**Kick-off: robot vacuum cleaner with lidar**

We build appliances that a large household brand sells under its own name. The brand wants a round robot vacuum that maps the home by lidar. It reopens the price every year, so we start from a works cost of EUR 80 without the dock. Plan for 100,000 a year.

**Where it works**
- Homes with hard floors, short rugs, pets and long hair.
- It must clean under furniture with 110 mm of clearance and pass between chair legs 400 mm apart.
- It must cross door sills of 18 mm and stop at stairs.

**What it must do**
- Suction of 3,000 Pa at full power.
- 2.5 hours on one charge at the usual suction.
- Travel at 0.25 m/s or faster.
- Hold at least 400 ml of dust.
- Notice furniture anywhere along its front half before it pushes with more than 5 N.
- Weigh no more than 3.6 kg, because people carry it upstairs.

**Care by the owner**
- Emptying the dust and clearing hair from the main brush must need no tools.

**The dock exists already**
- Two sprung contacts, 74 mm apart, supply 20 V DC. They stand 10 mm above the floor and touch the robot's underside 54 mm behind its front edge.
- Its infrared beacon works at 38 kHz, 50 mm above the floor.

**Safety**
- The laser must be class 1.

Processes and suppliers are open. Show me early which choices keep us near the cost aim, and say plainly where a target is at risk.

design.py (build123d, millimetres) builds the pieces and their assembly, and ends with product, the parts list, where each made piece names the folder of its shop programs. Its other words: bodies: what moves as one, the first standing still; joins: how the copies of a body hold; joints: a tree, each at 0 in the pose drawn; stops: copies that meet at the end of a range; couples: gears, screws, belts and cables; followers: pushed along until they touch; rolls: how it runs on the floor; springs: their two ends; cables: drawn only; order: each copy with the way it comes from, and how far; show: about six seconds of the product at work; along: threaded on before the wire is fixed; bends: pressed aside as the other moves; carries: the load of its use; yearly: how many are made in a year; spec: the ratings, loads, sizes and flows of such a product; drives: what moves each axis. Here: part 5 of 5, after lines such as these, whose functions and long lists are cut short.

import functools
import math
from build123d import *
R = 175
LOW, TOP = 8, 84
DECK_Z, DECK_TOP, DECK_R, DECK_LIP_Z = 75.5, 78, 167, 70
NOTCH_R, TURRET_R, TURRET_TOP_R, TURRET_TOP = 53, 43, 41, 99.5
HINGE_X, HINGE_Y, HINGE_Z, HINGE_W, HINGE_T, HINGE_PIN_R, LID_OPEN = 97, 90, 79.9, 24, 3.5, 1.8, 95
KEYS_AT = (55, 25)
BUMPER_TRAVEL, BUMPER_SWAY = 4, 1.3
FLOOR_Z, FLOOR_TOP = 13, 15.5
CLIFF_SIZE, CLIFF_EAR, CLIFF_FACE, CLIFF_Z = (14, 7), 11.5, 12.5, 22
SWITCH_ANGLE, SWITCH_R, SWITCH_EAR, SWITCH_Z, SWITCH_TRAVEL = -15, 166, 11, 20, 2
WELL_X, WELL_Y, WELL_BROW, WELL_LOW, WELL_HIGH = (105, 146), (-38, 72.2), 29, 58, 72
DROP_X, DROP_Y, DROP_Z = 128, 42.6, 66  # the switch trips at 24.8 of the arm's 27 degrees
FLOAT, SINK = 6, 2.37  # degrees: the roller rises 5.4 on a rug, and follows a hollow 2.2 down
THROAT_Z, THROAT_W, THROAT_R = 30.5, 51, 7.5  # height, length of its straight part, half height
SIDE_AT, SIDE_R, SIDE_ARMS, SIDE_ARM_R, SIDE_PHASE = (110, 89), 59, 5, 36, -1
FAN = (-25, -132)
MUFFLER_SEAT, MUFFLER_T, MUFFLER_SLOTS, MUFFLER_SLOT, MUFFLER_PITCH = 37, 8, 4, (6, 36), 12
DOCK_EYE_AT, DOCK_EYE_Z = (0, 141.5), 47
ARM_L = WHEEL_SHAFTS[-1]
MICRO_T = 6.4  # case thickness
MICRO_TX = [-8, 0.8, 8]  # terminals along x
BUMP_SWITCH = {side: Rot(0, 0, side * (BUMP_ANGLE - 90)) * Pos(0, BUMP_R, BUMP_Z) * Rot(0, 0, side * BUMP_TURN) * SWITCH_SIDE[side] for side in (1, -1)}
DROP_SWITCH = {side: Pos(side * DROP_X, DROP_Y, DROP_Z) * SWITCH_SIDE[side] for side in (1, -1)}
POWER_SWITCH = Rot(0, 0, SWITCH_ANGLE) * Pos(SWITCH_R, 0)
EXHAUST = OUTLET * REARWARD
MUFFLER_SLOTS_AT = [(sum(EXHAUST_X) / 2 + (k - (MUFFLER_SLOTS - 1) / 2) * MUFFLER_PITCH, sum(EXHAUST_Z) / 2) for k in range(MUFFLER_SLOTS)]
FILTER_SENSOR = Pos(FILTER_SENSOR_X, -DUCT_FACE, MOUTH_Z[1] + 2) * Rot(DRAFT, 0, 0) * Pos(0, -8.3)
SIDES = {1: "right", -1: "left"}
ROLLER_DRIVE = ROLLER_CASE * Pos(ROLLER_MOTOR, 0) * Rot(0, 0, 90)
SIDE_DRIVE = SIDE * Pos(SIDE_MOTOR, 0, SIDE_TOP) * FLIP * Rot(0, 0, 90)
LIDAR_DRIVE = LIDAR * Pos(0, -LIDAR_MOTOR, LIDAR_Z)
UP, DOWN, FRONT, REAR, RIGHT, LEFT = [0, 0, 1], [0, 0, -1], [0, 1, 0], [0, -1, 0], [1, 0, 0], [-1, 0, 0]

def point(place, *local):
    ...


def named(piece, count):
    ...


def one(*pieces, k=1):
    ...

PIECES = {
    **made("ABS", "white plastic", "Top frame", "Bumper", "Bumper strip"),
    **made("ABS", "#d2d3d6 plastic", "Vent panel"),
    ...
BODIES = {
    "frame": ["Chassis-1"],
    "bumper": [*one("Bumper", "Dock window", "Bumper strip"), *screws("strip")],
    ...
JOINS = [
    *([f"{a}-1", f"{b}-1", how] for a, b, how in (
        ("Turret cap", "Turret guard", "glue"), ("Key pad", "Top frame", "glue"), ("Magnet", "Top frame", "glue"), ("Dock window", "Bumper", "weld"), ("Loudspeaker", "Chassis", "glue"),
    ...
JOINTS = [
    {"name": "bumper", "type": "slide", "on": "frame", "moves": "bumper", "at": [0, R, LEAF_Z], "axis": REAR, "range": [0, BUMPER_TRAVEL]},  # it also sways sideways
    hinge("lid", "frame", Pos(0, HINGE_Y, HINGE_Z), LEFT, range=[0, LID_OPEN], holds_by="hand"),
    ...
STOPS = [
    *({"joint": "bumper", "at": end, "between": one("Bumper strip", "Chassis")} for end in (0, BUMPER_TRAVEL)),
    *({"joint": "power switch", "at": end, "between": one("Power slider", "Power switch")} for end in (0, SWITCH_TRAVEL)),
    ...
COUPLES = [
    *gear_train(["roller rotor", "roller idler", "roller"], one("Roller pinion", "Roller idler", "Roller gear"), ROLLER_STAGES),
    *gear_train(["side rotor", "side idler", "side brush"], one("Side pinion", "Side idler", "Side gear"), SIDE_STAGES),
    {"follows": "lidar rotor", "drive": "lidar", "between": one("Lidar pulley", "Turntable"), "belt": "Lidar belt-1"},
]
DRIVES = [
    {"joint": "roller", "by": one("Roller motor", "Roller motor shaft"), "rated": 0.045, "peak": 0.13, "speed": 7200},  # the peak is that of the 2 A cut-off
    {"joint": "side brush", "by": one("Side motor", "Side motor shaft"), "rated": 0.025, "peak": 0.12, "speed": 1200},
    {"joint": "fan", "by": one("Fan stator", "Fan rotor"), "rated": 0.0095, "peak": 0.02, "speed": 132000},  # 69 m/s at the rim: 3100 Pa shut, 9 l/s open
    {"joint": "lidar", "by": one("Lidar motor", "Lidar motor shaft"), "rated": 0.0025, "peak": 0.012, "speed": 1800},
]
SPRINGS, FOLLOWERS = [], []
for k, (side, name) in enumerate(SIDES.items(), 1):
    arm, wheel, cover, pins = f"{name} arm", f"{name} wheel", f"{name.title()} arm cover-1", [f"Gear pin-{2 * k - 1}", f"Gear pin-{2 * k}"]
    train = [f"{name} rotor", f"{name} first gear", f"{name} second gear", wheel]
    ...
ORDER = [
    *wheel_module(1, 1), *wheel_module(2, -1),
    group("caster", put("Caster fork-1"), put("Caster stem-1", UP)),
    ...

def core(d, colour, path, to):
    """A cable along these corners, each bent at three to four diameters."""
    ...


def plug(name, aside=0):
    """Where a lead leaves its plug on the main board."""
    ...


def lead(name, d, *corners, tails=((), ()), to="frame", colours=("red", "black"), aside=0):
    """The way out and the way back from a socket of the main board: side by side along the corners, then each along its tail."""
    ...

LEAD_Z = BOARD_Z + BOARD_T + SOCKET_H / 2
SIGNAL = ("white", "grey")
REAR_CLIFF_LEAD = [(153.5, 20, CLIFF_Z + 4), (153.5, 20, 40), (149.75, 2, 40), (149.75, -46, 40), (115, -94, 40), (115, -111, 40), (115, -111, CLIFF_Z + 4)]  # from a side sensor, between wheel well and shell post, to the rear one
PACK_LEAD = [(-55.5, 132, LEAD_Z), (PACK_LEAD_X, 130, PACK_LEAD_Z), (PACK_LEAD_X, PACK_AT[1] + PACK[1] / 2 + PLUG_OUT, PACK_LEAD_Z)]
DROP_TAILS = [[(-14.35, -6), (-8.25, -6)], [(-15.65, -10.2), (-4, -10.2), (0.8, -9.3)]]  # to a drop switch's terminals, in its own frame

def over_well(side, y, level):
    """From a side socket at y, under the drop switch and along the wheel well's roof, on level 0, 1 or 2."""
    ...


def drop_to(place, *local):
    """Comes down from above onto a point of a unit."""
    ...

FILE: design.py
# Supply rails
#   VBAT  14.4 V (12 to 16.8), 6 A at most: the pack, lead "battery", through fuse F1. The lead's yellow core is the pack's thermistor.
#   DOCK  20 V, by lead "charge" and D1. It feeds the charger U7, which needs neither pack nor controller: a trickle into a flat pack, then 1 A,
#         then 16.8 V until the current has fallen to a tenth, and only while the thermistor reads 0 to 50 C.
#   VM    VBAT behind the power transistor Q1 (6 milliohms). The first key or the dock turns it on, the controller holds it and lets go when the pack runs low,
#         and the slide switch (lead "power switch") overrules them all: it cuts every drive. The 12 V motors get it by pulse width.
#   +5V   1.5 A, from VM by the step-down converter U2; it feeds the navigation module A1.  +3V3  0.3 A, from +5V by U3.
# Loads and inputs, each with the lead of that name; a lead of four ways or more is drawn as two sleeves
#   left wheel, right wheel   VM by the bridges U5 and U6, 0.4 A, limited to 0.8 A (0.6 N m); two Hall signals and +3V3 in the same lead
#   roller motor              VM by F3 and Q3, 0.9 A; the controller cuts it off at 2 A, the resettable fuse at 3 A (5.2 A stalled)
#   side motor                VM by F2 and Q4, 0.15 A; the resettable fuse cuts it off at 0.4 A (0.6 A stalled)
#   fan                       VM, 1.95 A, with its own driver; speed and tacho lines   speaker      amplifier U8 on +5V
#   lidar                     +5V by Q9, 0.3 A; serial line to A1, index to U1; in the same plug its motor, +5V by Q5, 0.1 A
#   left cliff, right cliff   +3V3, a common emitter line and two receivers: the side sensor and the rear one
#   front cliffs, dock, keys  +3V3 and two signals each                             two bumpers, two drops, filter   inputs of the controller U1
CABLES = [
    *lead("fan", 1.5, *over_well(-1, 103, 2), (-112, -88, 66), (-70, FAN[1], 70.4), (FAN[0] - 11, FAN[1], 70.4)),
    *lead("speaker", 1.2, (-100, 112.5, LEAD_Z), (-106, 106, LEAD_Z - 3), (-113, 99, LEAD_Z - 3), *over_well(-1, 99, 1)[1:], (-116, -88, 52), (-97, -106, 45), (-97, -106, FLOOR_TOP + 4.7)),
    *lead("power switch", 1.2, *over_well(1, 103, 1), (161, -48, 56), *drop_to(POWER_SWITCH, 1, 0, SWITCH_Z + 1.2), colours=SIGNAL),
    *lead("side motor", 1.2, (85, 112.5, LEAD_Z), tails=([(94.4, 114, LEAD_Z), point(SIDE_DRIVE, 10.6, 0, -22)], [(96, 111.8, LEAD_Z), (96, 102, 52.3), point(SIDE_DRIVE, -10.6, 0, -21)])),
    *lead("front right cliff", 1.2, (46, 139.5, LEAD_Z), (49, 139.5, CLIFF_Z + 4), colours=SIGNAL),
    *lead("front left cliff", 1.2, (-42, 139.5, LEAD_Z), (-49, 139.5, CLIFF_Z + 4), colours=SIGNAL),
    *lead("battery", 2, *PACK_LEAD),
    core(1.2, "yellow", [Vector(p) - (2.9, 0, 0) for p in (plug("battery"), *PACK_LEAD)], "frame"),
    *lead("filter", 1.2, (57, 126, LEAD_Z), (64, 126, LEAD_Z + 4.4), (100, 120, LEAD_Z + 4.4), *over_well(1, 103, 2)[1:], (112, *point(FILTER_SENSOR, 0, 0, 2)[1:]), point(FILTER_SENSOR, 10, 0, 2), colours=SIGNAL),
    *lead("charge", 1.2, (-32, 121.5, LEAD_Z), tails=([(-33, 128, LEAD_Z), (-29.3, 127, LOW + 9)], [(-31, 134, LEAD_Z), (29.3, 134, LEAD_Z - 3), (29.3, 127, LOW + 9)])),
    *lead("dock", 1.2, (34, 137.5, LEAD_Z), (9, 137.5, LEAD_Z + 3), (9, 140, DOCK_EYE_Z + 4), (9, DOCK_EYE_AT[1] + 10, DOCK_EYE_Z + 4), colours=SIGNAL),
    *lead("lidar", 1.2, (35, 45, LEAD_Z), (22, 45, 51.2), tails=([(16, 42, 51.2), (-1, 42, 51.2), point(LIDAR_DRIVE, -7.9, -1, -13.8)], [point(LIDAR_DRIVE, 8.2, 0, -13.8)]), aside=-5),
    *lead("lidar", 1.2, (43, 50, LEAD_Z), (43, 50, 72), (43, 68, 72), (43, 76, 64.2), (43, 85, 64.2), (31.8, 85, 64.2), aside=3),
    *lead("keys", 1.2, (55, 50, LEAD_Z), (62, 44, 68), (90, 30, 68), (90, 2, 68), (55, 2, 68), (55, KEYS_AT[1] + 4, 68), (55, KEYS_AT[1] + 4, DECK_TOP), colours=SIGNAL),  # the loop lets the top be lifted
    *lead("roller motor", 1.5, (66, 19, LEAD_Z), (0, 19, 57), (-12, 28, 56), tails=[[point(ROLLER_DRIVE, x, 0, z) for z in (-53, -42.8)] for x in (-9.1, 9.1)], to="deck"),
]
for side, name in SIDES.items():
    CABLES += [
        *lead(f"{name} wheel", 1.5, (side * 96, 70.5, LEAD_Z), (side * 94, 55, LEAD_Z + 3), (side * 92.6, ARM_L, 46.3), to=f"{name} arm"),
        *lead(f"{name} drop", 1.2, (side * 113, 82, LEAD_Z), (side * 113, 55, DROP_Z + MICRO_T / 2), tails=[[point(DROP_SWITCH[side], *p, MICRO_T / 2) for p in tail] for tail in DROP_TAILS[::side]], colours=SIGNAL),
        *lead(f"{name} cliff", 1.2, *over_well(side, 91.5, 0), (side * 153.5, 24, WELL_LOW + 3), (side * 153.5, 24, CLIFF_Z + 4), colours=SIGNAL),
        *(core(1.2, colour, [Vector(side * (x + 0.65 * way), y - 0.35 * way, z) for x, y, z in REAR_CLIFF_LEAD], "frame") for way, colour in zip((1, -1), SIGNAL)),
        *lead(f"{name} bumper", 1.2, (side * 67.5, 130, LEAD_Z), tails=[drop_to(BUMP_SWITCH[side], x, -7.5, MICRO_T / 2 + side * 1.6) for x in MICRO_TX[:2][::side]], colours=SIGNAL),
    ]

product = {
    "name": "Lidar robot vacuum",
    "yearly": 100000,
    "pieces": PIECES,
    "bodies": BODIES,
    "joins": JOINS,
    "joints": JOINTS,
    "stops": STOPS,
    "couples": COUPLES,
    "followers": FOLLOWERS,
    "springs": SPRINGS,
    "bends": [["Throat boot-1", "Brush deck-1"], ["Throat boot-1", "Bin-1"], ["Duct gasket-1", "Bin-1"], *([tuft, other] for tuft in named("Tuft", SIDE_ARMS) for other in one("Brush guard", "Arm case", "Wheel", "Tyre"))],
    "drives": DRIVES,
    "carries": [{"on": ["Bin-1"], "newtons": 2}],
    "rolls": {"along": FRONT, "wheels": [["right wheel", "Tyre-1"], ["left wheel", "Tyre-2"], ["caster roller", "Caster roller-1"]]},
    "cables": CABLES,
    "order": ORDER,
    "show": [
        {"move": {"roll": 250, "side brush": 720, "roller": 1440, "lidar": 720, "fan": 3600}, "seconds": 2.5, "steady": True},
        {"move": {"bumper": BUMPER_TRAVEL, "side brush": 864, "lidar": 900}, "seconds": 0.4},
        {"move": {"roll": 120, "bumper": 0, "side brush": 1152, "roller": 2160, "lidar": 1080, "fan": 5400, "deck": FLOAT / 2}, "seconds": 1.2},
        {"move": {"lid": LID_OPEN, "deck": 0}, "seconds": 1},
        {"move": {"bin": 60}, "seconds": 1},
    ],
    "spec": {
        "size": [2 * R, 2 * R, TURRET_TOP], "volts": 14.4,
        "watts": 28, "run_hours": 2.5,  # at usual suction; with the fan at full speed 48 W
        "grams": 3200,
        "flows": [{"of": "air", "bar": 0.03, "in": [0, 0, THROAT_Z], "out": point(EXHAUST, *MUFFLER_SLOTS_AT[1], MUFFLER_SEAT + MUFFLER_T)}],
    },
}
